**Background**

Film crews and the hire houses that supply them need a heavy-lift multirotor camera drone. It carries a cinema camera on a stabilised mount, travels with the crew by car and airliner, and is turned round between shots by one or two people. Hire houses do their own repairs, so worn parts must be quick to change.

**Goals**

- Carry a 6 kg payload on two parallel 12 mm tubes at 155 mm centres, the fitting on existing camera mounts, with at least 380 mm free height beneath them on the ground.
- Hover for 12 minutes with full payload, with 20 % of the energy left.
- Give at least 1.8 times the full take-off weight in thrust, and land under control after one motor fails.
- In flight, keep every part of the aircraft no lower than 130 mm below the payload tubes, out of the camera's view.
- Pack down without tools into a case of 750 x 650 x 700 mm inside.
- Let a workshop change a motor with hand tools and no soldering.

**Constraints**

- Mass ready to fly, without payload: 10.5 kg at most, so that one person can lift it.
- Each battery holds no more than 100 Wh, the limit for carriage on passenger aircraft without special approval.
- Use: outdoors in dry weather, -10 to 40 °C, with long hovers in still air.
- Volume: 3,000 aircraft a year.
- Cost: 2,000 euros for parts and labour, without payload.
- The maker moulds plastics and builds light metal assemblies. It has no plant for laying up or curing composites, and final assembly is by hand.

# The design

### What the payload and the case demand

I aim for 9.1 kg empty, so 15.1 kg at take-off, or 148 N. Other load cases:

- Full throttle: 52 N from one rotor.
- Hard landing: 2 g, so 148 N on each of two legs.
- Energy: at 2 kW in loaded hover, 12 minutes with a fifth left takes 2,000 x 0.2 / 0.8 = 500 Wh.

### How many rotors

All three options have 1.34 m² of disc area, so their ideal hover power is equal.

| Rotors | Propeller | One motor lost | Verdict |
|---|---|---|---|
| 4 | 653 mm | cannot balance | fails the brief |
| 6 | 533 mm | four carry it: 4 x 52 = 208 N against 148 N | chosen |
| 8 | 462 mm | carries on | two more motors, controllers and arms to pay for |

Smaller propellers on six arms lose too. Ideal power rises as diameter falls, so 400 mm would need about 2.7 kW and give under 11 minutes.

### Six small batteries

Five packs of 100 Wh only just reach 500 Wh and cannot be paired. Six packs of 22.2 V and 4.5 Ah hold 99.9 Wh each. They work as three pairs in series at 44.4 V, so hover draws 2,000 / 44.4 / 3 = 15 A a pair. They slide radially into bays between two plates 48 mm apart, which balances the aircraft and leaves the belly free for the payload.

### Folding the arms

Arms that swing flat, at right angles to their open position, put a pod's far edge 479 mm from the centre: 960 mm across, too big for the case. So the arms fold down beside the packs. The hinge pin stands 504 mm above ground and the rotor 411 mm along the arm, which leaves a hanging pod about 57 mm off the floor.

Thrust presses the arm's root against the top plate's edge, 43 mm above the pin: 52 x 411 / 43 = about 500 N on edge and pin. A quarter-turn lock hooks over a lug on the root and only has to stop the arm dropping, about 40 N, or 80 N in a hard landing. A ball detent keeps it shut.

### What the cost aim does to the tubes and plates

| Arm tube, 25 x 1 mm | Six tubes | Tip rise at 52 N | Verdict |
|---|---|---|---|
| Carbon-epoxy | about 0.25 kg | about 3 mm | dearest |
| Aluminium | 0.45 kg | 2 mm | with plates and other tubes, adds 0.8 kg |
| Phenolic laminate | 0.22 kg | about 20 mm | chosen for cost and mass |

Stress where the tube leaves its root is 52 x 369 / 435 = 44 MPa, and a hard landing puts 148 x 144 / 435 = 49 MPa into a leg tube. That phenolic tube bears this for life isn't shown: its grade and fatigue strength must be settled, or the walls thickened. Phenolic is also flexible: with about 0.43 kg at its tip the arm sways at some 12 Hz, and the flight controller must be tuned round that. Cured sheet and tube also suit a maker that cannot cure its own.

### Rotor, motor and blades

Each arm rises 8°, and its rotor is canted 3° sideways, alternately, which helps to turn the aircraft. The closest discs clear each other by about 25 mm, or 18 mm with the arms bent by full thrust.

| Axis | Needs | Has |
|---|---|---|
| Rotor, loaded hover | 0.65 N m | 0.9 N m rated |
| Rotor, full thrust | 1.3 N m at 5,100 rpm | 1.6 N m peak |
| Gear crank, anywhere in its travel | under 0.5 N m | 1.5 N m rated |

At 130 rpm/V the motor gives 0.073 N m/A, so full thrust takes 18 A of the controller's 25 A. A shaft clip passes thrust to the lower of two 688 bearings.

Long hovers in still air call for cooling. The closed bell has twelve vanes beneath it and draws air through pod, base and windings. The controller sheds heat into a die-cast pod floor.

Blades fold on 6 mm steel sleeves. At full speed one pulls an estimated 733 N and bends its root by up to 1.9 N m. Across the eye, 9.8 x 6.4 mm, that is 733/63 + 1,900/67 = 40 MPa. Shank and eye are therefore one solid section, 16 x 6.4 mm. The stress peak at the hole, and fatigue in the heat, have yet to be worked out.

### Getting the legs out of the picture

Fixed legs would stay in view. A servo straight on the pivot would meet 148 N x 171 mm = 25 N m on landing, against its 3 N m peak. So a crank and two links hold each leg, 5° past dead centre when down. Landing puts about 400 N into each link and presses the crank on a stop, not on the servo's gears. The leg swings 68°, to level.

### Pieces and processes

| Pieces | Material | Process, and what it asks |
|---|---|---|
| Plates, controller tray | phenolic laminate | routed sheet; all features flat |
| Arm, leg, skid and rail tubes | phenolic laminate | cut to length, some drilled; joints fit round them |
| Arm roots, pods, locks, gear brackets, links, clamps | PA6-GF30 | moulded; draft, cross holes drilled in jigs |
| Blades | PA6-GF30 | moulded; edges at least 0.9 mm so that they fill |
| Bays, pack cases and heads, covers | PC-ABS | moulded; thin even walls |
| Hinge brackets, pod floors, leg sockets, cranks | aluminium A380 | die-cast; fits and threads machined |
| Motor bases, bells | aluminium 6061-T6 | turned; bell's air ways milled |
| Hubs, mast foot and knuckle | aluminium 6061-T6 | milled; hubs in two set-ups |
| Hinge pins, pivot screws | stainless steel 304 | cold-headed |
| Skid and rail caps | EPDM | moulded rubber |

Bought: wound stators and magnet rings, bearings, cells, servos, flight controller, radio, antennas, connectors and screws.

### Leads across moving joints

Two power leads and a signal lead run from the power board through each arm. They have 50 mm of slack in the tube, for folding and for drawing the speed controller out. The motor plugs into that controller. Each leg's antenna lead crosses the pivot on its axis. The satellite antenna, with its compass, stands on a folding mast away from the power leads.

### Building and mending it

1. Build motors, pods and arms on the bench.
2. Fit brackets, bays and spines to the bottom plate, pin in the arms, then close with the top plate and locks.
3. Fit boards, mast and covers, then the landing gear and payload rails.
4. Add propellers and packs.

For a motor, the workshop takes off the pod floor and propeller, draws out the speed controller and undoes four screws. With a pack out, a hinge pin pushes out through a window in the bay.

### Check against the brief

| Target | Verdict |
|---|---|
| 6 kg on 12 mm tubes at 155 mm | fit met; at rest 30 x 268 / 4 / 88 = 23 MPa in each tube, which sags about 3 mm at mid-span; 46 MPa at 2 g hangs on the tube's grade |
| 380 mm free height | met: about 420 mm under the cross bars, with legs and skids bent by the full weight |
| 12 min hover, 20 % left | met by calculation: 600 x 0.8 / 2,000 = 14.4 min; to be flown |
| Thrust 1.8 x weight | by calculation 2.1, tilt included, but 1.9 in air at 40 °C: thrust to be measured, with packs low |
| Landing with one motor out | thrust suffices; control with the opposite rotor almost idle to be worked out, then tested |
| Nothing over 130 mm below the tubes | met: the leg antennas hang 104 mm below |
| Case 750 x 650 x 700 mm, no tools | met: about 660 x 560 x 610 mm |
| Motor change without soldering | met |
| 10.5 kg | 9.1 kg is the aim; all pieces and leads have to be added up |
| 100 Wh a battery | met: 99.9 Wh |
| -10 to 40 °C, long hovers | motor temperature, and the packs at -10 °C, to be tested; if cold takes over a sixth of their energy, they need warming first |
| 2,000 euros | not costed, so parts and labour must be priced before release; phenolic stock, moulded joints and six rather than eight arms serve it |
| 3,000 a year | processes chosen for it; line time to be tested |

Weak spots still open, to be changed or put to the buyer: flexible arms (thicker tubes); thin skids, which bend until the joints in their middle rest on the ground too (likewise); motors with no seal beyond their bearings' shields, so dust gets in (filters); hinges without dampers, so an arm must be lowered by hand (friction washers); and sealed packs, replaced whole (screwed heads).

design.py (build123d, millimetres) builds the pieces and their assembly, and ends with product, the parts list, where each made piece names the folder of its shop programs. Its other words: bodies: what moves as one, the first standing still; joins: how the copies of a body hold; joints: a tree, each at 0 in the pose drawn; flexible: thin and springy; stops: copies that meet at the end of a range; loops: pins that close a linkage; followers: pushed along until they touch; springs: their two ends; cables: drawn only; order: each copy with the way it comes from, and how far; show: about six seconds of the product at work; set: formed after fitting; limbs: a latch, tab or flap that bends as part of its piece; carries: the load of its use; yearly: how many are made in a year; spec: the ratings, loads, sizes and flows of such a product; drives: what moves each axis; tools: tool points with their payload; balances: it walks, flies, swims or balances. Part 1 of 4:

FILE: design.py
"""Heavy-lift hexacopter: six folding arms, six radial packs, retracting legs. The nose (red pods) points to -y."""
import functools
from collections import defaultdict
from math import atan2, ceil, cos, degrees, hypot, radians, sin, sqrt, tan

from build123d import *


DRAFT = 1
LONG_DRAFT = 0.6
M3_CLEAR, M25_CLEAR, M4_CLEAR, M3_WASHER_T = 3.2, 2.7, 4.3, 0.5
PILOT_3, PILOT_25 = 2.5, 2.1  # for thread-forming screws in plastic
NUT_HOLE, NUT_D, NUT_SHANK = 4.2, 5.6, 1.5  # M3 broaching nuts and standoffs
BOARD_T, WIRE_HOLE, BLADE_SLOT, SIGNAL_HOLE = 1.6, 3, (5.6, 1.4), 1.1
SOFT_TIGHT, PLASTIC_TIGHT, BEARING_TIGHT = 0.4, 0.04, 0.006  # interference on the diameter: in rubber, in nylon, round a bearing (M6)
JOURNAL_PLAY = 0.008  # the motor's shaft slides through its bearings (g5)
LEAD_IN, MOUTH = 0.3, 0.5  # chamfers: on turned seats, on sockets for tubes and packs
PAIR = (1, -1)

# Centre frame. A corner's x runs outward along its arm.
CORNERS = 6
CORNER_STEP = 360 / CORNERS
BELLY_Z = 495
PLATE_T = 2
PLATE_GAP = 48
FLOOR_Z = BELLY_Z + PLATE_T
MID_Z = FLOOR_Z + PLATE_GAP / 2
CEILING_Z = FLOOR_Z + PLATE_GAP
DECK_Z = CEILING_Z + PLATE_T
PLATE_FLAT = 144
TAB_HALF, SHOULDER_HALF, PLATE_ROUND = 25, 35, 3
SPINE_INNER, SPINE_CROSS, SPINE_OUTER, SPINE_HALF = 95, 118, 130, 11
SPINE_HOLES = [(SPINE_INNER, 0), (SPINE_CROSS, SPINE_HALF), (SPINE_CROSS, -SPINE_HALF), (SPINE_OUTER, 0)]
SPINE_FEET, SPINE_SPIGOTS = SPINE_HOLES[:2], SPINE_HOLES[2:]
BOSS_D, SPINE_WEB, SPIGOT_D = 6.4, 2, 5
LEAD_WAY, LEAD_SLOT, HARNESS_HOLE, WAY_D = (106.5, -4.5), (12, 20, 3.5), (127, -10), 10  # the slot passes an XT60 plug
DECK_WINDOW, TRAY, TRAY_SCREW = (92, 84, 16), (46, 108, 5), (12, 49)  # width, length, corner; under the top cover
WELL_HOLE, COAX_WAY, COAX_ENDS, COAX_HOLE = (0, -30), (127, 10), (4, 5), 6.5  # the hole in a leg passes an MMCX plug

# Arm hinge
PIN_R, PIN_Z, PIN_D, PIN_PLAY = 166.5, 504, 6, 0.08
PIN_GROOVE, PIN_CLIP_D, PIN_END = 5, 11, 2.4  # DIN 6799
PIN_HEAD_D, PIN_HEAD_T = 7.5, 1.6
PIN_FLOAT = 0.4  # end play between the clip and the bracket: it takes the scatter of the pin, both brackets, their pegs and their paint
EAR_R = 6
HEEL, HEEL_PLAY = 10, 1.2  # a folded arm's heel stays clear of the bottom plate's edge
BOTTOM_CORNER = PIN_R - EAR_R - HEEL_PLAY
DIHEDRAL, CANT = 8, 3
BRACKET_T, BRACKET_BACK, BRACKET_FRONT, BRACKET_WAIST = 6, 136, 158, 4
BRACKET_SCREW_R, BRACKET_TAP = 149, 8
PEG_D, PEG_L, PEG_HOLE, PEG_SPAN = 2.4, 1.8, 2.5, 6
WEB_T, RIM = 1.6, 2.5
TUBE_D, TUBE_WALL = 25, 1
TUBE_RISE = 27
ROOT_HALF, ROOT_L, CHEEK_T = 14.5, 42, 4
BRACKET_Y = ROOT_HALF + 0.2 + BRACKET_T / 2
PIN_HALF = BRACKET_Y + BRACKET_T / 2
PIN_CLIP_Y = PIN_HALF + PIN_FLOAT
RIVET_XS, RIVET_D = (14, 32), 3
ROOT_CORE, ROOT_CORE_D = (10.9, 16), 3.6
LUG_HALF, LUG_RISE = 7, 6
ROOT_GROOVE = (20.5, 1.6, 0.6)  # along each side: height, width, depth
PLUG_FLANGE, PLUG_L, HARNESS_D = 1.5, 8, 7
TOP_CORNER = PIN_R - (DECK_Z - PIN_Z) * tan(radians(DIHEDRAL))

# Arm lock
LOCK_R, LOCK_TAIL, LOCK_NOSE, LOCK_HALF = 142, 11, 30, 10
LOCK_LIFT, LOCK_SKIRT, LOCK_BODY, LOCK_TOP, LOCK_WALL = 0.5, 1.5, 8.5, 15.5, 1.6
GRIP_HALF, FLUTE_PITCH = 4.5, 4
CHANNEL_R, HOOK_R, LOCK_SWING = 17, 24, 90
POST_D, POST_HOLE, POST_FLANGE, POST_FLANGE_T, POST_SPIGOT = 5, 5.1, 10.4, 1.2, 1.8
POST_L = LOCK_LIFT + LOCK_BODY
STOP_R, STOP_ARC, STOP_W, STOP_SLOT = 6.8, 40, 2.4, 2.5
# A ball plunger under the lock clicks into a hole of the top plate when it is shut; about 8 N at the nose open it
DETENT_R, DETENT_BOSS_D, DETENT_LIFT = 11.8, 8.2, 0.4
PLUNGER_D, PLUNGER_L, PLUNGER_COLLAR, BALL_D, BALL_STROKE = 5, 6, (5.6, 1), 4, 1.35
BALL_Z = sqrt(BALL_D ** 2 - M3_CLEAR ** 2) / 2

# Split clamps all take one screw and nut; two ribs keep the nut from turning
SLIT, JAWS, CLAMP_WALL, CLAMP_OFFSET, JAW_END, RING_W = 1.2, 8.2, 2.2, 5.5, 4, 6
NUT_HALF, NUT_RIB_H = 2.55, 1.5

# Pod: its origin is where the tube's axis meets the rotor's
ARM_L = 411
POD_R, POD_TOP, POD_RIM, POD_WALL, POD_DECK = 36, 12, -10, 2, 2.5
NECK_START, NECK_END, POD_SOCKET_END = -46, -32, -80
POD_CLAMP_XS, POD_RIVET_X, POD_KEEL_END = (-73, -57), -65, -41
ARM_TUBE_L = ARM_L + NECK_START
LENS_HALF, LENS_TOP = 5.5, 5
ESC_R, ESC_Z, ESC_SCREW_R = 31, -6.6, 27
POD_FLOOR_T, VENTS, VENT_R, VENT, VENT_DRAFT = 2, 20, 27, (9, 2.4), 2
PHASE_HOLE_R, PHASE_HOLE_D, DECK_VENT_D, BUSH_FLANGE = 25.5, 9, 10.5, 0.6
ESC_POWER, ESC_SIGNAL = (-21, 2.8), (-23, -10)
# The motor's leads end in a keyed plug, which floats by its ears between the pod's deck and the motor's base.
# Ribs guide the speed controller into the pod, and its socket on to that plug
PHASE_Y, PHASE_PITCH, PHASE_PIN_HOLE, PHASE_BODY, PHASE_EARS = 15, 3.5, 1.9, (13.6, 5.2, 1.5), (17, 3, 1)
PHASE_SOCKET_H, PHASE_REACH, PHASE_FLOAT, PHASE_LEAD_Z, EAR_T = 7.5, 5.5, 0.4, 4.8, 1
GUIDE_W, GUIDE_PLAY, GUIDE_LEAD = 1.6, 0.1, 2.5
ESC_FACE, ESC_PHASES = ESC_Z + BOARD_T, [(k * PHASE_PITCH, PHASE_Y) for k in (-1, 0, 1)]
COOL_YS, COOL_PAD, COOL_GAP = (8.2, 21.4), (28, 6, 1.2), 1  # lands on the pod's floor take the transistors' heat through soft pads

# 6010 outrunner, in the pod's heights
MOTOR_R, MOTOR_SCREW_R = 33.5, 14
BASE_DISC_TOP, BASE_STEP_R, BASE_TUBE_R, BASE_TOP, BASE_VENTS = 15, 18, 10, 29, 8
BEARING_BORE, BEARING_D, BEARING_W, BEARING_SPLIT = 8, 16, 5, 10.6  # 688
BEARING_ZS = (POD_TOP, BASE_TOP - BEARING_W)
SPACER_L = BASE_TOP - POD_TOP - 2 * BEARING_W - 0.1  # a little short: it spares the balls a push on the bell, and leaves them their preload
STATOR_R, STATOR_Z, STATOR_H, TEETH, COIL_RISE = 30, 18, 10, 24, 2.2
AIR_GAP, MAGNETS, RING_BORE_R, RING_Z = 0.4, 28, 32.3, 16
BELL_NOSE_Z = BASE_TOP + 0.5  # a wave washer under it preloads the bearings
BELL_BOSS_R, BELL_BOSS_Z, BELL_UNDER, BELL_LIP, BELL_EDGE, BELL_FLAT_R, BELL_TOP = 13, 30, 31, 33, 36.5, 16, 38
# The bell is a fan: in hover its vanes draw about 1.5 l/s through the pod, the base and the stator's slots, and throw it out above the magnet ring.
VANES, VANE_T, VANE_ROUND, VANE_TOP = 12, 4, 2.5, 35.5
SHAFT_HEAD_D, SHAFT_HEAD_T, PILOT_D, SHAFT_END, SHAFT_PRESS = 10, 1.5, 6, 9.5, 0.024
CLIP_GROOVE, CLIP_T, CLIP_D, GROOVE_W = 6, 0.7, 12, 0.75  # DIN 6799
SHIM_D, SHIM_T = 10, 0.3  # keeps the clip off the bearing's outer ring
CLIP_TOP = POD_TOP - SHIM_T

# Folding propeller, 533 x 210
PROP_R, PIVOT_R, HUB_SCREW_R = 266.5, 21, 9
HUB_W, HUB_SEAT, HUB_BOSS_L = 13, 7.5, 24
WAVE_H, WASHER_T, WASHER_D, EYE_T, STRAP_T = 0.6, 0.5, 11, 6.4, 2
HUB_H = HUB_SEAT + WAVE_H + 2 * WASHER_T + EYE_T
# A blade turns on a steel sleeve, which is let into the hub and clamped solid by the screw
SLEEVE_D, SLEEVE_SUNK, EYE_HOLE = 6, 1.5, 6.2
SLEEVE_L = HUB_H - HUB_SEAT + SLEEVE_SUNK
BLADE_Z = BELL_TOP + HUB_H - WASHER_T - EYE_T / 2
STRAP_TOP = BELL_TOP + HUB_H + STRAP_T
# A blade's eye and shank have one solid section, which runs out into the aerofoil with no step
SHANK_W, SHANK_L = 16, 7
EYE_TAIL = 7.8  # a flat behind the eye, where the gate is cut off flush
EDGE_CROWN = 0.02  # of an edge's thickness: its draft, both ways from the parting
# A rotor gives 52 N for 1.3 N m at 5100 rpm, and holds its share of 15.1 kg at 3550 rpm.
# radius, leading edge, trailing edge, pitch angle, camber in per cent, thickness, thickness at the edges: the least that fills
BLADE_ROWS = [(PIVOT_R + SHANK_L, SHANK_W / 2, -SHANK_W / 2, 0, 0, EYE_T, EYE_T), (30, 8, -8.1, 0.3, 0, 6.4, 6.3), (34, 8.4, -8.8, 3, 0.6, 6.2, 5.3), (39, 9.5, -11.3, 8.5, 2, 5.7, 3.5),
              (46, 12, -17, 15, 3.5, 4.8, 1.7), (53, 14.5, -22.5, 19, 4.5, 4.3, 1.1), (60, 15.5, -26.5, 20, 5.5, 4.2, 1), (68, 15.5, -27.5, 20.5, 6, 4.1, 1), (78, 15, -26, 20, 6, 4, 0.9),
              (92, 14, -23.5, 18.5, 6, 3.7, 0.9), (110, 13.2, -21, 16, 6, 3.4, 0.9), (135, 12.2, -18.5, 13.5, 6, 3, 0.9), (165, 11, -15.5, 11.5, 6, 2.6, 0.9),
              (200, 9.6, -12.5, 9.5, 6, 2.2, 0.9), (235, 8.2, -9.5, 8.5, 6, 1.8, 0.9), (255, 7.4, -7.9, 8, 6, 1.6, 0.9), (PROP_R, 7, -7, 7.5, 6, 1.5, 0.9)]
CHORD_STEPS = (0, 0.1, 0.25, 0.45, 0.7, 1)
PROP_ANGLES, BLADE_SETS = (93.5, 83.5, 92.5, 92.5, 82.5, 96.5), (-1, 3, 1.5, 0, 1, 2)

# Pack and bay: x runs outward from the frame's centre, z = 0 is half-way between the plates
PACK_IN, PACK_NECK, PACK_FACE = 63, 172, 200
PACK_W, PACK_H, PACK_WALL = 70.4, 41.8, 1.4
NOSE_CHAMFER, STEP_CHAMFER, RAMP_Z = 3, 4, (16.2, 18.3)  # lead a pack into its bay, past the plug's pins
FACE_RIM, FACE_SUNK = 3.2, 0.3
HEAD_W, HEAD_H, HEAD_Y, HEAD_WALL, HEAD_ROUND = 95, 42.6, 5.5, 1.5, 3
PACK_PLAY = 0.35
# Ultrasonic welds: a ridge is drawn as moulded, and melts into the other piece until the faces beside it meet
RIDGE_W, RIDGE_H, RIDGE_SLOPE, HORN_REACH = 0.7, 0.4, 37, 4
TONGUE, REBATE_PLAY = (0.8, 1.2), 0.1  # thickness and height, along the pack's long sides
CATCH_ROOT, CATCH_W, BARB_X, BARB_L, BARB_W, BARB_H = 197, 22, 178.5, 3.5, 14, 1.3
GRIP_RIBS, GRIP_PITCH, GRIP_X = 4, 2.6, 188
CATCH_TRAVEL = 2.2
SWITCH_H, BUTTON_GAP, BUTTON_TAIL, BUTTON_SWING = 5.1, 0.45, 16, 3.2
BUTTON_Y, BUTTON_D, LIGHT_Y, LIGHT_PITCH, LIGHT = 24, 14, -8, 8, (2, 8)
BMS_X, BMS_W, BMS_H, BMS_SCREW_YS = 188, 86, 36, (-33, 43)
BMS_SCREW_Z, CELL_CONTACT_Y, CELL_PLUG_T = 14.3, 11.5, 4
CELLS, CELL, CELL_X = 6, (105, 64.5, 5.6), 66.5  # the case leaves the stack room to swell by 9%
FOAM, FOAM_X = (24, 56, 3), 146
CONTACT_Y, CONTACT_W, CONTACT_H, CONTACT_X = 43, 11, 21, 154
BLADE_REACH, BLADE_TAIL = 7, BOARD_T + 1
# Each contact's place: its blades' distance from the middle, and their angle. The bay's lie flat, which keeps them 4 from its isolated signal pins
BLADES_AT = {CONTACT_Y: (7.4, 0), CELL_CONTACT_Y: (6.5, 90)}
SIGNAL_PINS = [(y, z) for z in PAIR for y in (-3, -1, 1, 3)]
BAY_IN, BAY_POCKET, BAY_MOUTH, BAY_WALL = 80, 144, 182, 1.9
BAY_PEGS = [(84.5, -30), (138, 30)]
BAY_BOSS = (130, 40)
BAY_WINDOW, BAY_WINDOW_X = (46, 52), 110
RIB_X, RIB_T, RIB_PITCH, RIB_H, PANEL_HALF = 147.5, 1.1, 3.6, 1.3, 14
PLUG_H, PLUG_SCREW_Y, PLUG_SCREW_Z = 32, 45.5, 12.5
LEAD_WINDOW, LEAD_WINDOW_Y = (9.6, 18, 0.8), 44.2  # behind the plug: it passes the harness's XT60
PIN_WINDOW_X, PIN_WINDOW = 169, 8.2  # with the pack out, an arm's hinge pin is pushed out through it

# Landing gear, for the side at +x; the other side is its mirror image
TRACK, SKID_L, SKID_D, CAP_D, CAP_L, CAP_END = 536, 560, 18, 30, 30, 4
LEG_PIVOT, CRANK_PIVOT = (97, 443), (145, 455)
GEAR_GATE = (159.6, 469.1)  # each bracket's outboard corner has a flat for its gate
LEG_LEAN = degrees(atan2(TRACK / 2 - LEG_PIVOT[0], LEG_PIVOT[1] - CAP_D / 2))
LEG_L = hypot(TRACK / 2 - LEG_PIVOT[0], LEG_PIVOT[1] - CAP_D / 2)
LINK_DOWN, LINK_IN = 50, 11
CRANK_L, CRANK_ARM_T, CRANK_R, CRANK_BAR_D = 30, 5.4, 5, 7
CRANK_BAR_R, CRANK_BAR_LEAD = 20, 80  # the bar that joins the crank's arms and takes the spring: its radius, and its angle ahead of the knee
JOURNAL_D, BUSH_D, BUSH_BOSS_R = 10, 12, 8.5  # the crank's own bearing beside the servo
OVER_CENTRE, CRANK_STOP = 5, (9, 15, 5, 3)  # the stop: from and to along the crank, width, height
GEAR_HALF, GEAR_PLAY, GEAR_FOOT_T, LINK_T, LINK_R = 20.8, 0.2, 5, 4, 5.5
GEAR_FACE = GEAR_HALF + GEAR_PLAY
SHOULDER_D, SHOULDER_HOLE, PIVOT_HEAD_D, PIVOT_HEAD_T, PIVOT_THREAD = 6, 6.2, 9, 2.2, 5
SHOULDER_L = LINK_T + 2 * GEAR_PLAY
CRANK_ROOM = 0.3  # the servo places the crank, so the front bracket stands back from its arm and from its pivot screw's head
NECK_RELIEF = 0.8  # a counterbore takes the pivot screw's plain neck, so that its shoulder seats
FORK_IN, FORK_OUT, FORK_DEPTH, SOCKET_SEAT, SOCKET_END, SOCKET_BOSS_D = 8.5, 14.5, 33, 36, 73, 10.2
SOCKET_CLAMPS, SAW_D, SAW_AT = (52, 65), 50, (34, -54)
SPLINE_D, SPLINE_ROOT, SPLINE_TEETH = 6, 5.4, 25
SERVO_X, SERVO_H, SERVO_L, SERVO_FINS, FIN_PITCH = (112, 157), 26, 40, 7, 3
SERVO_SCREWS = [(130, 465), (151, 465)]
TEE_L, TEE_SEAT, TEE_TOP, TEE_CLAMP_Y, TEE_SLIT = 62, 13, 50, 26, 28
TEE_PLAY, TEE_SLIT_W, TEE_SLIT_Y = 0.25, 1.6, 15.5  # both tubes slide in freely, and the slits can close the bores by twice that play
TEE_BAND = (10, 0.8)
COLLAR_DOWN, ANTENNA_DOWN, EYE_R, EYE_D = 236, 392, 20, 3.2
ANTENNA, ANTENNA_COLLAR_W, ANTENNA_LUG_T = (92, 22, 9), 12, 6
LUG_T, EYE_END, SPRING_HOOK_R, SPRING_HOOK_AT = 3, 23.5, 2.9, (22.55, 0.7)
SPRING_D, SPRING_WIRE, SPRING_L, LANYARD_D = 9, 1, 95, 1
RAIL_D, RAIL_X, RAIL_Z, RAIL_FRONT, RAIL_REAR, BAR_YS = 12, 77.5, 440, -165, 165, (-151, 85)
RAIL_POST_R = 2 * RAIL_X
STEM_L, MOUNT_HALF, MOUNT_CLAMP_Y, FOOT_T = 18, 122, 110, 3
RAIL_CAP_T = 4
KEY_X, POST_FLOOR = 4.4, 3  # a peg beside its screw clocks each tube clamp
BUMPER_DOWN, BUMPER_D, BUMPER_H, BUMPER_HOLE, BUMPER_WALL = 37, 9, 5, 4, 2  # a folded arm lands on rubber this far under its pin
BUMPER_R = PIN_R + TUBE_RISE - ROOT_HALF - BUMPER_H

# Covers, mast and electronics
COVER_R, COVER_SKIRT, COVER_H, COVER_TOP_R, COVER_DIP_R, COVER_DIP, COVER_WALL = 77, 24, 36, 48, 37, 3, 1.5
BELLY_R, BELLY_SKIRT, BELLY_H, BELLY_TOP_R, BELLY_DIP_R = 80, 23, 27, 75, 30
COVER_SCREW_Y, BELLY_SCREW_Y, COVER_EAR_T = 71, 74, 2
PDB_R, PDB_DROP, PDB_SCREW_R, TERMINAL_R, SIGNAL_R, XT30S = 64, 4, 36, 52, 27, [(30, -17), (-30, 17)]
TERMINAL_W, TERMINAL_H, TERMINAL_PIN, TERMINAL_HOLE = 7, 3.5, (1.1, 2.5), 1.85
RING_T, RING_L, RING_ANGLE = 0.8, 12.5, 65  # the ring lugs of the arms' leads
INLET_R, DATA_AT, FEED_AT, BUS_AT, LAMP_AT, GEAR_LEAD_AT = 48, (44, -12.7), (-10, -35), (0, -16), (0, 36), (10, -34)
XT60, XT60_PITCH, XT60_HOLE, XT60_MOUTH, XT60_END = (15.6, 8.2), 7.2, 2.7, 16.4, 26  # from the solder pins to the socket's mouth, and to the plug's end
XT30, COUPLING_AT, COUPLING_ANGLE = (20, 10.2, 5.2), (46, -21, 456), -14  # the landing gear's lead is parted here, in the open under the belly cover
CONTROLLER, RADIO, PMU = (42, 64, 20), (68, 48, 21), (51, 34, 14)
RADIO_Y = 6
HOOD_Y, HOOD_W, HOOD_L, HOOD_H, HOOD_SCREW = 98, 64, 36, 22, (17, 93)
# The mast folds aft, between the rotors' discs and the top cover. Upright, its thumb screw's collar stands behind two posts of the foot, and draws the knuckle against them.
MAST_PIVOT, MAST_W, TONGUE_T, MAST_EAR, MAST_NECK, MAST_SOCKET = 32, 10, 4, 4, 7.5, 27
FORK_PLAY, MAST_PIN_D, MAST_POST_T, MAST_POST_H = 0.2, 3, 3, 13
THUMB_RISE, THUMB_D, THUMB_COLLAR, THUMB_HEAD, THUMB_THREAD = 12, 8, 8, (11, 8), 12
MAST_SLEEVE_Z, MAST_SLEEVE, MAST_LEAD_R = 660, (16, 0.5), 4.6  # a sleeve (length, wall) holds the antenna's lead to the rod
ROD_D, ROD_GRIP, HEIGHT, PUCK_D, PUCK_H, SEAT_T, SEAT_NECK = 6, 10, 759, 61, 12, 2, 14
PUCK_SEAM_D = 48  # between the antenna's dome and its rim
PUCK_NOTCH, PUCK_LEAD_R, PUCK_LEAD_ANGLE = (12, 5, 4.5), 24, 4 * CORNER_STEP  # the lead drops from a notch in its rim, through an opening of the seat
ROD_Z = DECK_Z + MAST_PIVOT + MAST_SOCKET - ROD_GRIP
SEAT_Z = HEIGHT - PUCK_H - SEAT_T
ROD_L = SEAT_Z - ROD_Z


def turned(point, angle):
    x, y = point
    return x * cos(radians(angle)) - y * sin(radians(angle)), x * sin(radians(angle)) + y * cos(radians(angle))


def both_sides(point):
    return [(point[0], s * point[1]) for s in PAIR]


def all_round(points):
    return [turned(p, k * CORNER_STEP) for k in range(CORNERS) for p in points]


def lean(height, angle=DRAFT):
    return height * tan(radians(angle))


BAY_HOLES = [turned((BAY_BOSS[0], -s * BAY_BOSS[1]), s * CORNER_STEP / 2) for s in PAIR]
BRACKET_HOLES = [(BRACKET_SCREW_R, s * BRACKET_Y) for s in PAIR]
PEG_HOLES = [(BRACKET_SCREW_R + t * PEG_SPAN, s * BRACKET_Y) for s in PAIR for t in PAIR]
MOUNT_X, MOUNT_Z = 93, BELLY_Z - STEM_L
MOUNT_HOLES = [(s * MOUNT_X, t * MOUNT_CLAMP_Y) for s in PAIR for t in PAIR]
PDB_HOLES = all_round([(PDB_SCREW_R, 0)])
MOUNT_KEYS = [(s * (MOUNT_X + KEY_X), t * MOUNT_CLAMP_Y) for s in PAIR for t in PAIR]
BAY_PEG_HOLES = [turned(p, -CORNER_STEP / 2) for p in BAY_PEGS]
TRAY_HOLES = [(s * TRAY_SCREW[0], t * TRAY_SCREW[1]) for s in PAIR for t in PAIR]
DECK_NUTS = [(0, s * COVER_SCREW_Y) for s in PAIR]
BELLY_NUTS = [(0, s * BELLY_SCREW_Y) for s in PAIR] + [(s * HOOD_SCREW[0], HOOD_SCREW[1]) for s in PAIR]
ESC_HOLES = [turned((ESC_SCREW_R, 0), 45 + 90 * k) for k in range(4)]
MOTOR_HOLES = [turned((MOTOR_SCREW_R, 0), 45 + 90 * k) for k in range(4)]
TERMINALS = all_round([turned((TERMINAL_R, 0), CORNER_STEP / 2)])
TERMINAL_PINS = [(s * (TERMINAL_W - TERMINAL_PIN[0]) / 2, t * (TERMINAL_W - TERMINAL_PIN[0]) / 2) for s in PAIR for t in PAIR]
TERMINAL_PIN_HOLES = all_round([turned((TERMINAL_R + x, y), CORNER_STEP / 2) for x, y in TERMINAL_PINS])
BMS_HOLES = [(y, s * BMS_SCREW_Z) for y, s in zip(BMS_SCREW_YS, PAIR)]
LINK_PIVOT = tuple(a + b for a, b in zip(LEG_PIVOT, turned((-LINK_IN, -LINK_DOWN), LEG_LEAN)))
# With the gear down the crank lies past dead centre, so that the aircraft's weight presses it on its stop.
CRANK_ANGLE = degrees(atan2(LINK_PIVOT[1] - CRANK_PIVOT[1], LINK_PIVOT[0] - CRANK_PIVOT[0])) - OVER_CENTRE
KNEE = tuple(a + b for a, b in zip(CRANK_PIVOT, turned((CRANK_L, 0), CRANK_ANGLE)))
LINK_L = hypot(LINK_PIVOT[0] - KNEE[0], LINK_PIVOT[1] - KNEE[1])
LINK_ANGLE = degrees(atan2(LINK_PIVOT[1] - KNEE[1], LINK_PIVOT[0] - KNEE[0]))
SPRING_EYE = tuple(a + b for a, b in zip(LEG_PIVOT, turned((SPRING_HOOK_AT[0], SPRING_HOOK_AT[1] - COLLAR_DOWN), LEG_LEAN)))
# The spring helps the leg up, but pulls on the crank beyond its pivot: with the gear down and the power off it holds the crank on its stop with 0.3 N m.
BAR_ANGLE = CRANK_ANGLE + CRANK_BAR_LEAD
SPRING_BAR = tuple(a + b for a, b in zip(CRANK_PIVOT, turned((CRANK_BAR_R, 0), BAR_ANGLE)))
SPRING_SPAN = hypot(SPRING_EYE[0] - SPRING_BAR[0], SPRING_EYE[1] - SPRING_BAR[1])
LEG_TUBE_L = LEG_L - SOCKET_SEAT - TEE_SEAT
UP = (Align.CENTER, Align.CENTER, Align.MIN)
DOWN = (Align.CENTER, Align.CENTER, Align.MAX)
CUT = Mode.SUBTRACT
SIDE = Plane.XZ  # sketch x is x, sketch y is z; its normal is -y


def circles(plane, points, d):
    with BuildSketch(plane) as sketch:
        with Locations(*points):
            Circle(d / 2)
    return sketch.sketch


def box(plane, x0, x1, y0, y1, corner=0):
    with BuildSketch(plane) as sketch:
        with Locations(((x0 + x1) / 2, (y0 + y1) / 2)):
            RectangleRounded(abs(x1 - x0), abs(y1 - y0), corner) if corner else Rectangle(abs(x1 - x0), abs(y1 - y0))
    return sketch.sketch


def outline(plane, points, corner=0):
    with BuildSketch(plane) as sketch:
        with BuildLine():
            Polyline(*points, close=True)
        make_face()
        if corner:
            fillet(sketch.vertices(), corner)
    return sketch.sketch


def hexagon(z, r):
    with BuildSketch(Plane.XY.offset(z)) as sketch:
        RegularPolygon(r, CORNERS)
    return sketch.sketch


def level(z):
    return Plane.XY.offset(z)


def across(x):
    return Plane.YZ.offset(x)


def turned_piece(profile):
    """A piece of revolution about z, from (radius, z) corners."""
    with BuildPart() as piece:
        revolve(outline(SIDE, profile), Axis.Z)
    return piece.part


def tube(d, wall, length):
    with BuildPart() as piece:
        Cylinder(d / 2, length, align=UP)
        Cylinder(d / 2 - wall, length, align=UP, mode=CUT)
    return piece.part


def clamp_ring(bore, at=(0, 0), angle=0, nut=1):
    """The outline of a clamp's ring and jaws, and that of its bore, its slit and the nut's seat on the given side."""
    screw = bore / 2 + CLAMP_OFFSET
    reach = screw + JAW_END
    with BuildSketch() as ring:
        with Locations(Location(at, angle)):
            Circle(bore / 2 + CLAMP_WALL)
            with Locations((reach / 2, nut * NUT_RIB_H / 2)):
                RectangleRounded(reach, JAWS + NUT_RIB_H, 0.8)
    with BuildSketch() as slit:
        with Locations(Location(at, angle)):
            Circle(bore / 2)
            Rectangle(reach + 1, SLIT, align=(Align.MIN, Align.CENTER))
            with Locations((screw, nut * (JAWS / 2 + NUT_RIB_H))):
                Rectangle(2 * NUT_HALF, 2 * NUT_RIB_H)
    return ring.sketch, slit.sketch


def mouths(bore, width, at=(0, 0), size=MOUTH):
    """The lead-in at each end of a bore along z."""
    r = bore / 2
    return [Pos(*at) * turned_piece([(0, s * width / 2), (r + size, s * width / 2), (r - size, s * (width / 2 - 2 * size)), (0, s * (width / 2 - 2 * size))]) for s in PAIR]


def peg(d=PEG_D, root=0, lead=MOUTH):
    """A locating peg that stands on z = 0, or that far below it."""
    return turned_piece([(0, -root), (d / 2, -root), (d / 2, PEG_L - lead), (d / 2 - lead, PEG_L), (0, PEG_L)])


def centred(plane, size, at=(0, 0)):
    return box(plane, at[0] - size[0] / 2, at[0] + size[0] / 2, at[1] - size[1] / 2, at[1] + size[1] / 2, *size[2:])


# ---------------------------------------------------------------- centre frame
def plate_outline(corner):
    shoulder = (PLATE_FLAT - SHOULDER_HALF / 2) / cos(radians(CORNER_STEP / 2))
    return outline(Plane.XY, all_round([(shoulder, -SHOULDER_HALF), (corner, -TAB_HALF), (corner, TAB_HALF), (shoulder, SHOULDER_HALF)]), PLATE_ROUND)


COAX_WAYS, HARNESS_WAYS = [COAX_WAY, turned(COAX_WAY, 180)], all_round([HARNESS_HOLE]) + [WELL_HOLE]
TOP_PLATE_HOLES = {PEG_HOLE: all_round(PEG_HOLES), M3_CLEAR: all_round(BRACKET_HOLES + SPINE_HOLES + BAY_HOLES + [(LOCK_R + DETENT_R, 0)]), NUT_HOLE: DECK_NUTS + TRAY_HOLES,
                   POST_HOLE: all_round([(LOCK_R, 0)])}
BOTTOM_PLATE_HOLES = {PEG_HOLE: all_round(PEG_HOLES + BAY_PEG_HOLES) + MOUNT_KEYS, M3_CLEAR: all_round(BRACKET_HOLES + SPINE_FEET + BAY_HOLES) + MOUNT_HOLES,
                      NUT_HOLE: BELLY_NUTS + PDB_HOLES + COAX_WAYS, POST_HOLE: all_round(SPINE_SPIGOTS), WAY_D: HARNESS_WAYS}


def stop_slot():
    with BuildSketch() as slot:  # ends the lock's swing
        SlotArc(CenterArc((LOCK_R, 0), STOP_R, 180 - STOP_ARC / 2, STOP_ARC + LOCK_SWING, mode=Mode.PRIVATE), STOP_SLOT)
    return slot.sketch


def make_top_plate():
    with BuildPart() as plate:
        extrude(plate_outline(TOP_CORNER), PLATE_T)
        for d, points in TOP_PLATE_HOLES.items():
            extrude(circles(Plane.XY, points, d), PLATE_T, mode=CUT)
        with BuildSketch():
            add(centred(Plane.XY, DECK_WINDOW))
            with PolarLocations(0, CORNERS):
                add(stop_slot())
        extrude(amount=PLATE_T, mode=CUT)
    return plate.part


def make_bottom_plate():
    with BuildPart() as plate:
        extrude(plate_outline(BOTTOM_CORNER), PLATE_T)
        for d, points in BOTTOM_PLATE_HOLES.items():
            extrude(circles(Plane.XY, points, d), PLATE_T, mode=CUT)
        with BuildSketch():
            with PolarLocations(0, CORNERS):
                add(centred(Plane.XY, LEAD_SLOT, LEAD_WAY))
        extrude(amount=PLATE_T, mode=CUT)
    return plate.part


def make_tray():
    """Carries the flight controller across the top plate's window; with it off, a hand reaches the radio and the power module."""
    with BuildPart() as tray:
        extrude(centred(Plane.XY, TRAY), PLATE_T)
        extrude(circles(Plane.XY, TRAY_HOLES, M3_CLEAR), PLATE_T, mode=CUT)
    return tray.part


def through_pilots(points):
    """Screw holes from plate to plate, cored from both ends."""
    with BuildPart() as pilots:
        for s in PAIR:
            extrude(circles(level(s * PLATE_GAP / 2), points, PILOT_3 + 0.1), -s * PLATE_GAP / 2, taper=LONG_DRAFT)
    return pilots.part


def make_spine():
    """The cross-shaped wall that stands between the plates in each wedge."""
    with BuildPart() as spine:
        extrude(box(Plane.XY, SPINE_INNER, SPINE_OUTER, -SPINE_WEB / 2, SPINE_WEB / 2), PLATE_GAP / 2, both=True, taper=LONG_DRAFT)
        extrude(box(Plane.XY, SPINE_CROSS - SPINE_WEB / 2, SPINE_CROSS + SPINE_WEB / 2, -SPINE_HALF, SPINE_HALF), PLATE_GAP / 2, both=True, taper=LONG_DRAFT)
        extrude(circles(Plane.XY, SPINE_HOLES, BOSS_D), PLATE_GAP / 2, both=True, taper=LONG_DRAFT)
        foot, (x, _) = -PLATE_GAP / 2, LEAD_WAY
        add([Pos(*p, foot) * Rot(180, 0, 0) * peg(SPIGOT_D, lead=LEAD_IN) for p in SPINE_SPIGOTS])
        add(through_pilots(SPINE_HOLES), mode=CUT)
        extrude(circles(level(foot), SPINE_SPIGOTS, PILOT_3 + 0.1), -PEG_L, mode=CUT)
        extrude(centred(level(foot), (LEAD_SLOT[0] + 2, BOSS_D), (x, 0)), 2, taper=5, mode=CUT)  # clears the leads' grommet
    return spine.part


def make_hinge_bracket(machined=True):
    """Sketched with x outward and y up from half-way between the plates; the same either side of an arm."""
    half, pin = PLATE_GAP / 2, (PIN_R, PIN_Z - MID_Z)
    with BuildPart() as bracket:
        with BuildSketch():
            add(outline(Plane.XY, [(BRACKET_BACK, -half), (BRACKET_FRONT, -half), (PIN_R, pin[1] - EAR_R), (PIN_R, pin[1] + EAR_R), (BRACKET_FRONT, -EAR_R), (BRACKET_FRONT, half),
                                   (BRACKET_BACK, half), (BRACKET_BACK + BRACKET_WAIST, half / 2), (BRACKET_BACK + BRACKET_WAIST, -half / 2)]))
            with Locations(pin):
                Circle(EAR_R)
        extrude(amount=BRACKET_T / 2, both=True)
        for s in PAIR:
            extrude(box(level(s * BRACKET_T / 2), BRACKET_BACK + BRACKET_WAIST + RIM, BRACKET_FRONT - RIM, -half / 2, half / 2, 2), -s * (BRACKET_T - WEB_T) / 2, taper=5, mode=CUT)
        fillet([e for e in bracket.edges() if all(abs(abs(v.Z) - WEB_T / 2) < 0.01 for v in e.vertices())], 0.6)
        add([Location((BRACKET_SCREW_R + t * PEG_SPAN, s * half, 0), (-s * 90, 0, 0)) * peg() for s in PAIR for t in PAIR])
        if machined:
            extrude(circles(Plane.XY, [pin], PIN_D), BRACKET_T, both=True, mode=CUT)
            add(mouths(PIN_D, BRACKET_T, pin, LEAD_IN)[1], mode=CUT)
            for s in PAIR:
                add(Location((BRACKET_SCREW_R, s * half, 0), (-s * 90, 0, 0)) * tapped_hole(3, BRACKET_TAP), mode=CUT)
    return bracket.part


PITCH = {2.5: 0.45, 3: 0.5, 4: 0.7}


def drill_depth(d, thread):
    return thread + 3 * PITCH[d]


def tapped_hole(d, thread):
    """What a blind tapped hole takes away below z = 0: the thread, the tap drill beyond it, and the drill's point."""
    core, deep = (d - PITCH[d]) / 2, drill_depth(d, thread)
    return turned_piece([(0, 0), (d / 2, 0), (d / 2, -thread), (core, -thread), (core, -deep), (0, -deep - core * tan(radians(31)))])


def pivot_hole():
    """The tapped hole for a pivot screw, with its counterbore."""
    r = M4_CLEAR / 2
    with BuildPart() as hole:
        add(tapped_hole(4, SOCKET_TAP))
        revolve(outline(SIDE, [(0, 0), (r, 0), (r, -NECK_RELIEF), (0, -NECK_RELIEF - r * tan(radians(31)))]), Axis.Z)
    return hole.part


def hinge_pin_profile():
    """Without its groove."""
    r, end, head, top = (PIN_D - PIN_PLAY) / 2, -PIN_CLIP_Y - PIN_END, PIN_HEAD_D / 2, PIN_HALF + PIN_HEAD_T
    return [(0, end), (r - MOUTH, end), (r, end + MOUTH), (r, PIN_HALF), (head, PIN_HALF), (head, top - MOUTH), (head - MOUTH, top), (0, top)]


PIN_GROOVE_ZS = (-PIN_CLIP_Y - GROOVE_W, -PIN_CLIP_Y)


def make_hinge_pin():
    with BuildPart() as pin:
        revolve(outline(SIDE, hinge_pin_profile()), Axis.Z)
        revolve(box(SIDE, PIN_GROOVE / 2, PIN_D, *PIN_GROOVE_ZS), Axis.Z, mode=CUT)
    return pin.part


LOCK_PLAN = [(-LOCK_TAIL, -GRIP_HALF - 0.5), (0, -8), (12, -7.5), (LOCK_NOSE - 7, -LOCK_HALF), (LOCK_NOSE, -LOCK_HALF + 1)]
LOCK_PLAN += [(x, -y) for x, y in reversed(LOCK_PLAN)]


def hook_r(z):
    return HOOK_R + lean(LUG_RISE - z)


def lock_channel():
    return turned_piece([(CHANNEL_R, 0), (hook_r(0), 0), (HOOK_R, LUG_RISE), (CHANNEL_R + 0.2, LUG_RISE)])

def make_lock():
    """Turns about z; its hook passes outside the arm root's lug."""
    ceiling = LOCK_BODY - LOCK_WALL
    with BuildPart() as lock:
        extrude(outline(level(LOCK_SKIRT), LOCK_PLAN, 3), LOCK_BODY - LOCK_SKIRT, taper=DRAFT)
        with BuildSketch(level(LOCK_SKIRT)):
            add(outline(Plane.XY, LOCK_PLAN, 3))
            offset(amount=-LOCK_WALL)
            Circle(HOOK_R - 1, mode=Mode.INTERSECT)
        extrude(amount=ceiling - LOCK_SKIRT, taper=DRAFT, mode=CUT)
        for s in PAIR:
            extrude(box(level(LOCK_SKIRT), HOOK_R + 2, LOCK_NOSE - LOCK_WALL, s, s * (LOCK_HALF - 3), 1), ceiling - LOCK_SKIRT, taper=DRAFT, mode=CUT)
        add(lock_channel(), mode=CUT)
        extrude(circles(level(ceiling), [(0, 0)], 2 * POST_D), POST_FLANGE_T - ceiling, taper=DRAFT)
        extrude(box(level(ceiling), -STOP_R - 1.5, 0, -3.8, 3.8, 1.4), POST_FLANGE_T - ceiling, taper=DRAFT)
        seat = DETENT_LIFT + PLUNGER_COLLAR[1] - LOCK_LIFT
        extrude(circles(level(ceiling), [(DETENT_R, 0)], DETENT_BOSS_D), seat - ceiling, taper=DRAFT)
        extrude(circles(level(seat), [(DETENT_R, 0)], PLUNGER_D - PLASTIC_TIGHT), ceiling - seat - 0.5, mode=CUT)
        with BuildSketch(level(POST_FLANGE_T)):  # the stop runs in the top plate's slot
            SlotArc(CenterArc((0, 0), STOP_R, 180 - STOP_ARC / 2, STOP_ARC, mode=Mode.PRIVATE), STOP_W)
        extrude(amount=-POST_FLANGE_T - PLATE_T, taper=LONG_DRAFT)
        with BuildSketch(level(LOCK_BODY)):
            add(box(Plane.XY, 0.7 - LOCK_TAIL, LOCK_NOSE - 0.7, -GRIP_HALF, GRIP_HALF, 2.5))
            Circle(POST_D + 0.2)
        extrude(amount=LOCK_TOP - LOCK_BODY, taper=DRAFT)
        flutes = [(x, s * (GRIP_HALF + 0.9)) for x in range(7, LOCK_NOSE - 3, FLUTE_PITCH) for s in PAIR]
        extrude(circles(level(LOCK_TOP), flutes, 2.8), LOCK_BODY - LOCK_TOP, taper=DRAFT, mode=CUT)
        for x0, x1 in ((2 - LOCK_TAIL, -5), (5, 15.5), (17, LOCK_NOSE - 2)):
            extrude(box(level(LOCK_TOP), x0, x1, 1.8 - GRIP_HALF, GRIP_HALF - 1.8, 1), LOCK_BODY - LOCK_TOP, taper=DRAFT, mode=CUT)
        extrude(circles(level(LOCK_TOP), [(0, 0)], 7.6), LOCK_BODY - LOCK_TOP, taper=DRAFT, mode=CUT)
        Cylinder(POST_D / 2 + 0.1, LOCK_BODY, align=UP, mode=CUT)
    return lock.part


def lock_post_profile():
    """Its flange stands on z = 0, the top plate's face."""
    r, flange = POST_D / 2, POST_FLANGE / 2
    return [(0, POST_L), (r - LEAD_IN, POST_L), (r, POST_L - LEAD_IN), (r, POST_FLANGE_T), (flange, POST_FLANGE_T), (flange, 0), (r, 0), (r, -POST_SPIGOT), (0, -POST_SPIGOT)]


def make_lock_post():
    with BuildPart() as post:  # tapped right through
        revolve(outline(SIDE, lock_post_profile()), Axis.Z)
        Cylinder(1.5, 2 * POST_L, mode=CUT)
    return post.part


def hex_cover(r, skirt, height, top_r, dip_r, inset=0):
    """The faceted body of a cover that stands on z = 0, or with an inset the room in it."""
    corner = inset / cos(radians(CORNER_STEP / 2))
    with BuildPart() as body:
        loft([hexagon(0, r - corner), hexagon(skirt - inset / 2, r - corner - lean(skirt, 2)), hexagon(height - inset, top_r - corner / 3)], ruled=True)
        loft([hexagon(height - inset, dip_r + corner / 3), hexagon(height - inset - COVER_DIP, dip_r + corner / 3 - 2 * COVER_DIP)], mode=CUT)
    return body.part


TOP_COVER = (COVER_R, COVER_SKIRT, COVER_H, COVER_TOP_R, COVER_DIP_R)
BELLY_COVER = (BELLY_R, BELLY_SKIRT, BELLY_H, BELLY_TOP_R, BELLY_DIP_R)
COVER_NOTCH, BELLY_NOTCH = (8, 7), (32, 16)


def cover_ears(y):
    with BuildSketch() as ears:
        with Locations((0, y - 2), (0, 2 - y)):
            SlotCenterToCenter(4, 8, rotation=90)
    return ears.sketch


def notches(r, size):
    """A way for cables through each corner of a cover's skirt."""
    with BuildSketch() as sketch:
        with PolarLocations(r - 6, CORNERS):
            Rectangle(18, size[0])
    with BuildPart() as ways:
        extrude(sketch.sketch, size[1], taper=3)
    return ways.part


def make_top_cover():
    with BuildPart() as cover:
        add(hex_cover(*TOP_COVER))
        extrude(cover_ears(COVER_SCREW_Y), COVER_EAR_T)
        add(hex_cover(*TOP_COVER, COVER_WALL), mode=CUT)
        add(notches(COVER_R, COVER_NOTCH), mode=CUT)
        extrude(circles(Plane.XY, DECK_NUTS, M3_CLEAR), COVER_EAR_T, mode=CUT)
    return cover.part


def make_belly_cover():
    with BuildPart() as cover:
        add(hex_cover(*BELLY_COVER))
        extrude(cover_ears(BELLY_SCREW_Y), COVER_EAR_T)
        add(hex_cover(*BELLY_COVER, COVER_WALL), mode=CUT)
        add(notches(BELLY_R, BELLY_NOTCH), mode=CUT)
        extrude(circles(Plane.XY, BELLY_NUTS[:2], M3_CLEAR), COVER_EAR_T, mode=CUT)
        with BuildSketch(level(BELLY_H)):
            with PolarLocations(BELLY_TOP_R - 9, CORNERS):
                SlotOverall(30, 7)
        extrude(amount=-0.4, mode=CUT)
        with BuildSketch(level(BELLY_H)):
            with Locations(*[Location((x, -y), 30) for x, y in XT30S]):
                RectangleRounded(9, 14, 1)
        extrude(amount=-2 * COVER_DIP, mode=CUT)
    return cover.part


def hood_body(inset=0):
    """x across, y aft from the hood's front edge, z away from the plate."""
    with BuildPart() as body:
        loft([box(Plane.XY, inset - HOOD_W / 2, HOOD_W / 2 - inset, inset, HOOD_L - 1.4 * inset),
              box(level(HOOD_H - inset), inset / 2 - HOOD_W / 4, HOOD_W / 4 - inset / 2, 1 + inset, HOOD_L - HOOD_H - 0.4 * inset)])
    return body.part


def make_lamp_hood():
    ear_y = HOOD_SCREW[1] - HOOD_Y
    with BuildPart() as hood:
        add(hood_body())
        extrude(box(Plane.XY, -HOOD_SCREW[0] - 5, HOOD_SCREW[0] + 5, ear_y - 4, 1, 2), COVER_EAR_T)
        add(hood_body(COVER_WALL), mode=CUT)
        extrude(circles(Plane.XY, [(s * HOOD_SCREW[0], ear_y) for s in PAIR], M3_CLEAR), COVER_EAR_T, mode=CUT)
        extrude(box(Plane.XY, -7, 7, HOOD_L - HOOD_H / 2 - 6, HOOD_L - HOOD_H / 2 + 4), HOOD_H, mode=CUT)
        extrude(circles(level(HOOD_H), [(0, 6)], 5), -2 * COVER_WALL, mode=CUT)
    return hood.part


# ---------------------------------------------------------------- arm
ROOT_CORES = [(s * ROOT_CORE[0], ROOT_CORE[1]) for s in PAIR]


def lug_relief(half=LUG_HALF + 1):
    """Above the top plate the lug's inner face stands upright, so that the plate can be lowered past it."""
    z = (DECK_Z - PIN_Z) / cos(radians(DIHEDRAL))
    with BuildPart() as relief:
        extrude(outline(SIDE, [(0, z), (lean(2 * LUG_RISE, DIHEDRAL), z + 2 * LUG_RISE), (-1, z + 2 * LUG_RISE), (-1, z)]), half, both=True)
    return relief.part


def make_arm_root(machined=True):
    """x runs along the tube from the hinge pin, z up."""
    gap, belly = ROOT_HALF - CHEEK_T, TUBE_RISE - ROOT_HALF
    with BuildPart() as root:
        with BuildSketch(Plane.YZ):
            with Locations((0, TUBE_RISE)):
                Circle(ROOT_HALF)
            add(box(Plane.XY, -ROOT_HALF, ROOT_HALF, -EAR_R, TUBE_RISE))
            add(box(Plane.XY, -gap, gap, -EAR_R, belly), mode=CUT)
        extrude(amount=ROOT_L, taper=LONG_DRAFT)
        with BuildSketch(SIDE):
            with BuildLine():
                RadiusArc((HEEL, -EAR_R), (ROOT_L, belly - 2), 50)
                Polyline((ROOT_L, belly - 2), (ROOT_L, -2 * EAR_R), (HEEL, -2 * EAR_R), (HEEL, -EAR_R))
            make_face()
        extrude(amount=ROOT_HALF, both=True, mode=CUT)
        for s in PAIR:
            with BuildSketch(SIDE.offset(s * (gap + CHEEK_T / 2))):
                Circle(EAR_R)
                Rectangle(EAR_R, 2 * EAR_R, align=(Align.MIN, Align.CENTER), mode=CUT)
            ear = extrude(amount=CHEEK_T / 2, both=True, mode=Mode.PRIVATE)
            add(ear & extrude(box(Plane.YZ, -s * gap, -s * ROOT_HALF, -2 * EAR_R, 2 * EAR_R), -EAR_R, taper=LONG_DRAFT, mode=Mode.PRIVATE))
        lug_top = (DECK_Z + LUG_RISE - PIN_Z) / cos(radians(DIHEDRAL))
        lug = extrude(box(Plane.YZ, -LUG_HALF, LUG_HALF, TUBE_RISE, lug_top - 0.5, 2), 2 * CHEEK_T, taper=DRAFT, mode=Mode.PRIVATE)
        lock_axis = Rot(0, DIHEDRAL, 0) * Pos(LOCK_R - PIN_R, 0, DECK_Z + LOCK_LIFT - PIN_Z)
        hook = turned_piece([(0, -LOCK_NOSE), (hook_r(-LOCK_NOSE), -LOCK_NOSE), (hook_r(LOCK_TOP), LOCK_TOP), (0, LOCK_TOP)])
        ramp = [(0, LUG_HALF + 1), (HOOK_R - 2.6, LUG_HALF + 1), (HOOK_R + 1, 2)]  # leads the hook on, and lifts an arm that sags
        ramps = extrude(outline(Plane.XY, ramp + [(x, -y) for x, y in reversed(ramp)]), LOCK_NOSE, both=True, mode=Mode.PRIVATE)
        add(lug & (lock_axis * (hook & ramps)))
        add(lug_relief(), mode=CUT)
        waist = TUBE_D / 2 + 0.03
        mouth = waist + lean(ROOT_L / 2)
        revolve(outline(level(TUBE_RISE), [(0, 0), (0, mouth), (ROOT_L / 2, waist), (ROOT_L, mouth), (ROOT_L, 0)]), Axis((0, 0, TUBE_RISE), (1, 0, 0)), mode=CUT)
        extrude(circles(Plane.YZ, ROOT_CORES, ROOT_CORE_D), ROOT_L - 3, taper=DRAFT, mode=CUT)
        z, wide, deep = ROOT_GROOVE
        for s in PAIR:
            extrude(centred(across(CHEEK_T), (2 * deep, wide), (s * ROOT_HALF, z)), ROOT_L, taper=-LONG_DRAFT, mode=CUT)
        if machined:
            extrude(circles(SIDE, [(0, 0)], PIN_D + 0.1), ROOT_HALF, both=True, mode=CUT)
            add(Rot(-90, 0, 0) * mouths(PIN_D + 0.1, 2 * ROOT_HALF, size=LEAD_IN)[0], mode=CUT)
            extrude(circles(SIDE, [(x, TUBE_RISE) for x in RIVET_XS], RIVET_D + 0.1), ROOT_HALF, both=True, mode=CUT)
    return root.part


POD_RIVET_WAYS = [turned((0, 1), CANT), turned((0, 1), 180 - CANT)]


def make_arm_tube():
    """One of the two holes at its outer end sets the pod's cant; half a turn of the tube gives the other hand."""
    with BuildPart() as arm:
        add(tube(TUBE_D, TUBE_WALL, ARM_TUBE_L))
        extrude(circles(SIDE, [(0, z) for z in RIVET_XS], RIVET_D + 0.1), TUBE_D, both=True, mode=CUT)
        for way in POD_RIVET_WAYS:
            extrude(circles(Plane((0, 0, ARM_L + POD_RIVET_X), z_dir=(*way, 0)), [(0, 0)], RIVET_D + 0.1), TUBE_D, mode=CUT)
    return arm.part


def make_tube_plug():
    """Rubber bush that leads the harness into the arm's tube."""
    r = (TUBE_D + SOFT_TIGHT) / 2 - TUBE_WALL
    return turned_piece([(HARNESS_D / 2 + 0.5, -PLUG_FLANGE), (TUBE_D / 2, -PLUG_FLANGE), (TUBE_D / 2, 0), (r, 0), (r, PLUG_L - 1), (r - 0.7, PLUG_L), (r - 2, PLUG_L), (r - 2.2, 0.5), (HARNESS_D / 2 + 0.5, 0.5)])


POD_CLAMP_Z = -(TUBE_D / 2 + CLAMP_OFFSET)
DECK_VENTS = [turned((PHASE_HOLE_R, 0), angle) for angle in (0, 180, 270)]


def pod_neck(r, width, height, end):
    with BuildSketch(across(end)) as oval:
        Ellipse(width, height)
    with BuildPart() as neck:
        loft([circles(across(NECK_START), [(0, 0)], 2 * r), oval.sketch])
    return neck.part


def pod_way():
    """The tube's seat and the harness's way into the pod."""
    with BuildPart() as way:
        add(pod_neck(TUBE_D / 2 - TUBE_WALL, 11, 7, NECK_END + 2))
        r = TUBE_D / 2
        revolve(outline(Plane.XY, [(NECK_START, 0), (NECK_START, r), (POD_SOCKET_END + MOUTH, r), (POD_SOCKET_END, r + MOUTH), (POD_SOCKET_END, 0)]), Axis.X)
    return way.part


def board_guide():
    """A rib along x, from a screw boss to the pod's wall; its lower end is a ramp for the speed controller's rim."""
    under, tip = POD_TOP - POD_DECK, ESC_Z - GUIDE_LEAD + 0.5
    face, wall = ESC_R + GUIDE_PLAY - lean(under - ESC_FACE, LONG_DRAFT), POD_R - POD_WALL / 2
    with BuildPart() as guide:
        extrude(box(level(under), face, wall, -GUIDE_W / 2, GUIDE_W / 2), tip - under, taper=LONG_DRAFT)
        extrude(outline(SIDE, [(face, tip), (face + GUIDE_LEAD, tip), (face, tip + GUIDE_LEAD)]), GUIDE_W, both=True, mode=CUT)
        extrude(box(level(under), ESC_SCREW_R + PILOT_25, wall, -GUIDE_W / 2, GUIDE_W / 2), ESC_FACE + MOUTH - under, taper=LONG_DRAFT)
    return guide.part


def make_pod(machined=True):
    socket_r, under = TUBE_D / 2 + CLAMP_WALL, POD_TOP - POD_DECK
    room_r = POD_R - POD_WALL
    with BuildPart() as pod:
        revolve(outline(SIDE, [(0, POD_RIM), (POD_R - lean(-POD_RIM), POD_RIM), (POD_R, 0), (POD_R - lean(POD_TOP), POD_TOP - 1.2), (POD_R - 1.4, POD_TOP), (0, POD_TOP)]), Axis.Z)
        add(pod_neck(socket_r, socket_r + 0.3, -POD_RIM - 0.5, NECK_END))
        extrude(circles(across(NECK_START), [(0, 0)], 2 * socket_r), POD_SOCKET_END - NECK_START)
        jaw_top = 3 - socket_r
        wide = JAWS / 2 + lean(jaw_top - POD_CLAMP_Z, LONG_DRAFT)
        jaw_end, front = POD_CLAMP_Z - JAW_END, POD_CLAMP_XS[1] + 5
        jaws = extrude(box(level(jaw_top), POD_CLAMP_XS[0] - 5, POD_KEEL_END, -wide, wide, 1), jaw_end - jaw_top, taper=LONG_DRAFT, mode=Mode.PRIVATE)
        keel = outline(SIDE, [(POD_SOCKET_END, jaw_top), (POD_KEEL_END - 1, jaw_top), (front, jaw_end), (POD_SOCKET_END, jaw_end)])
        add(jaws & extrude(keel, JAWS, both=True, mode=Mode.PRIVATE))
        for x in POD_CLAMP_XS:
            for s in PAIR:
                extrude(box(level(jaw_top), x + s * (NUT_HALF - 0.05), x + s * JAW_END, -SLIT, -wide - NUT_RIB_H), jaw_end - jaw_top, taper=LONG_DRAFT)
        extrude(circles(level(POD_RIM), [(0, 0)], 2 * room_r), under - POD_RIM, taper=DRAFT, mode=CUT)
        add(pod_way(), mode=CUT)
        extrude(box(level(POD_CLAMP_Z - JAW_END), POD_SOCKET_END - 1, NECK_START - 1, -SLIT / 2 - 0.1, SLIT / 2 + 0.1), 11.5, taper=LONG_DRAFT, mode=CUT)
        extrude(box(level(POD_RIM), room_r - 3, POD_R + 1, -LENS_HALF, LENS_HALF), LENS_TOP - POD_RIM, taper=DRAFT, mode=CUT)
        extrude(circles(level(under), ESC_HOLES, 5.8), ESC_FACE - under, taper=DRAFT)
        extrude(circles(level(ESC_FACE), ESC_HOLES, PILOT_25 + 0.1), under - ESC_FACE - 1, taper=LONG_DRAFT, mode=CUT)
        with PolarLocations(0, len(ESC_HOLES), 45):
            add(board_guide())
        extrude(circles(level(POD_RIM), [(0, 0)], 2 * POD_R - 1.4), -POD_FLOOR_T, mode=CUT)
        for points, d in ((MOTOR_HOLES, M3_CLEAR), ([(0, 0)], BEARING_D - 2), (DECK_VENTS, DECK_VENT_D)):
            extrude(circles(level(under), points, d), POD_DECK, mode=CUT)
        half, front = PHASE_BODY[0] / 2 + PHASE_FLOAT, PHASE_Y - PHASE_BODY[1] / 2 - PHASE_FLOAT
        extrude(box(level(under), -half, half, front, PHASE_HOLE_R + DECK_VENT_D / 2, PHASE_BODY[2] + PHASE_FLOAT), POD_DECK, mode=CUT)  # passes the motor's plug on its leads
        extrude(centred(level(POD_TOP), (PHASE_EARS[0] + 2 * PHASE_FLOAT, PHASE_EARS[1] + 2 * PHASE_FLOAT, PHASE_EARS[2]), (0, PHASE_Y)), -EAR_T - 0.1, mode=CUT)
        if machined:
            extrude(circles(SIDE, [(x, POD_CLAMP_Z) for x in POD_CLAMP_XS], M25_CLEAR), JAWS, both=True, mode=CUT)
            extrude(circles(SIDE, [(POD_RIVET_X, 0)], RIVET_D + 0.1), -TUBE_D, mode=CUT)
    return pod.part


POD_SCREW_Z = POD_RIM + 1


def make_pod_floor():
    """Die-cast: it is the speed controller's heat sink."""
    lip, under = POD_R - POD_WALL - 0.2, POD_RIM - POD_FLOOR_T
    with BuildPart() as floor:
        revolve(outline(SIDE, [(0, under), (POD_R - 2.5, under), (POD_R - 1, POD_RIM - 0.6), (POD_R - 1, POD_RIM), (lip, POD_RIM), (lip, POD_RIM + 1.2), (lip - 1.2, POD_RIM + 1.2), (lip - 1.2, POD_RIM), (0, POD_RIM)]), Axis.Z)
        extrude(box(level(POD_RIM), lip - 3, POD_R, -LENS_HALF - 2, LENS_HALF + 2), 2, mode=CUT)
        extrude(circles(level(POD_RIM), ESC_HOLES, 7.4), ESC_Z - POD_RIM, taper=10)
        extrude(circles(level(under), ESC_HOLES, 5), POD_SCREW_Z - under, mode=CUT)
        extrude(circles(level(under), ESC_HOLES, M25_CLEAR), ESC_Z - under, mode=CUT)
        with BuildSketch(level(under)):
            with Locations(*[Location(turned((VENT_R, 0), a), a) for a in range(0, 360, 360 // VENTS) if not 30 < a % 90 < 60]):
                SlotOverall(*VENT)
            with PolarLocations(VENT_R / 2, VENTS // 2):
                SlotOverall(*VENT)
        extrude(amount=POD_FLOOR_T, taper=VENT_DRAFT, mode=CUT)
        for y in COOL_YS:
            extrude(centred(level(POD_RIM), (COOL_PAD[0] + 0.4, COOL_PAD[1] + 0.4, 1.5), (0, y)), ESC_Z - COOL_GAP - POD_RIM, taper=3)
    return floor.part


def make_lens():
    """Fills the notch in the pod's wall; its flange lies behind the wall."""
    room_r, top = POD_R - POD_WALL - lean(LENS_TOP - POD_RIM), LENS_HALF - lean(LENS_TOP - POD_RIM)
    with BuildPart() as lens:
        extrude(outline(across(room_r - 1), [(-LENS_HALF, POD_RIM), (LENS_HALF, POD_RIM), (top, LENS_TOP), (-top, LENS_TOP)]), 4)
        Cylinder(POD_R - 0.1, 4 * POD_TOP, mode=Mode.INTERSECT)
        extrude(box(across(room_r - 0.8), -LENS_HALF - 1.5, LENS_HALF + 1.5, POD_RIM, LENS_TOP), -1.2)
    return lens.part


# ---------------------------------------------------------------- motor and propeller
BASE_VENT_HOLES = [turned((PHASE_HOLE_R, 0), 360 / BASE_VENTS * k) for k in range(BASE_VENTS)]
BASE_WEB_R = BEARING_D / 2 - 1
SEAT_R = (BEARING_D - BEARING_TIGHT) / 2
BASE_OUTSIDE = [(BASE_TUBE_R - LEAD_IN, BASE_TOP), (BASE_TUBE_R, BASE_TOP - LEAD_IN), (BASE_TUBE_R, STATOR_Z), (BASE_STEP_R, STATOR_Z), (BASE_STEP_R, BASE_DISC_TOP), (MOTOR_R, BASE_DISC_TOP), (MOTOR_R, POD_TOP)]
BASE_LOWER_SEAT = [(SEAT_R + LEAD_IN, POD_TOP), (SEAT_R, POD_TOP + LEAD_IN), (SEAT_R, POD_TOP + BEARING_W), (BASE_WEB_R, POD_TOP + BEARING_W)]
BASE_UPPER_SEAT = [(SEAT_R + LEAD_IN, BASE_TOP), (SEAT_R, BASE_TOP - LEAD_IN), (SEAT_R, BEARING_ZS[1]), (BASE_WEB_R, BEARING_ZS[1])]
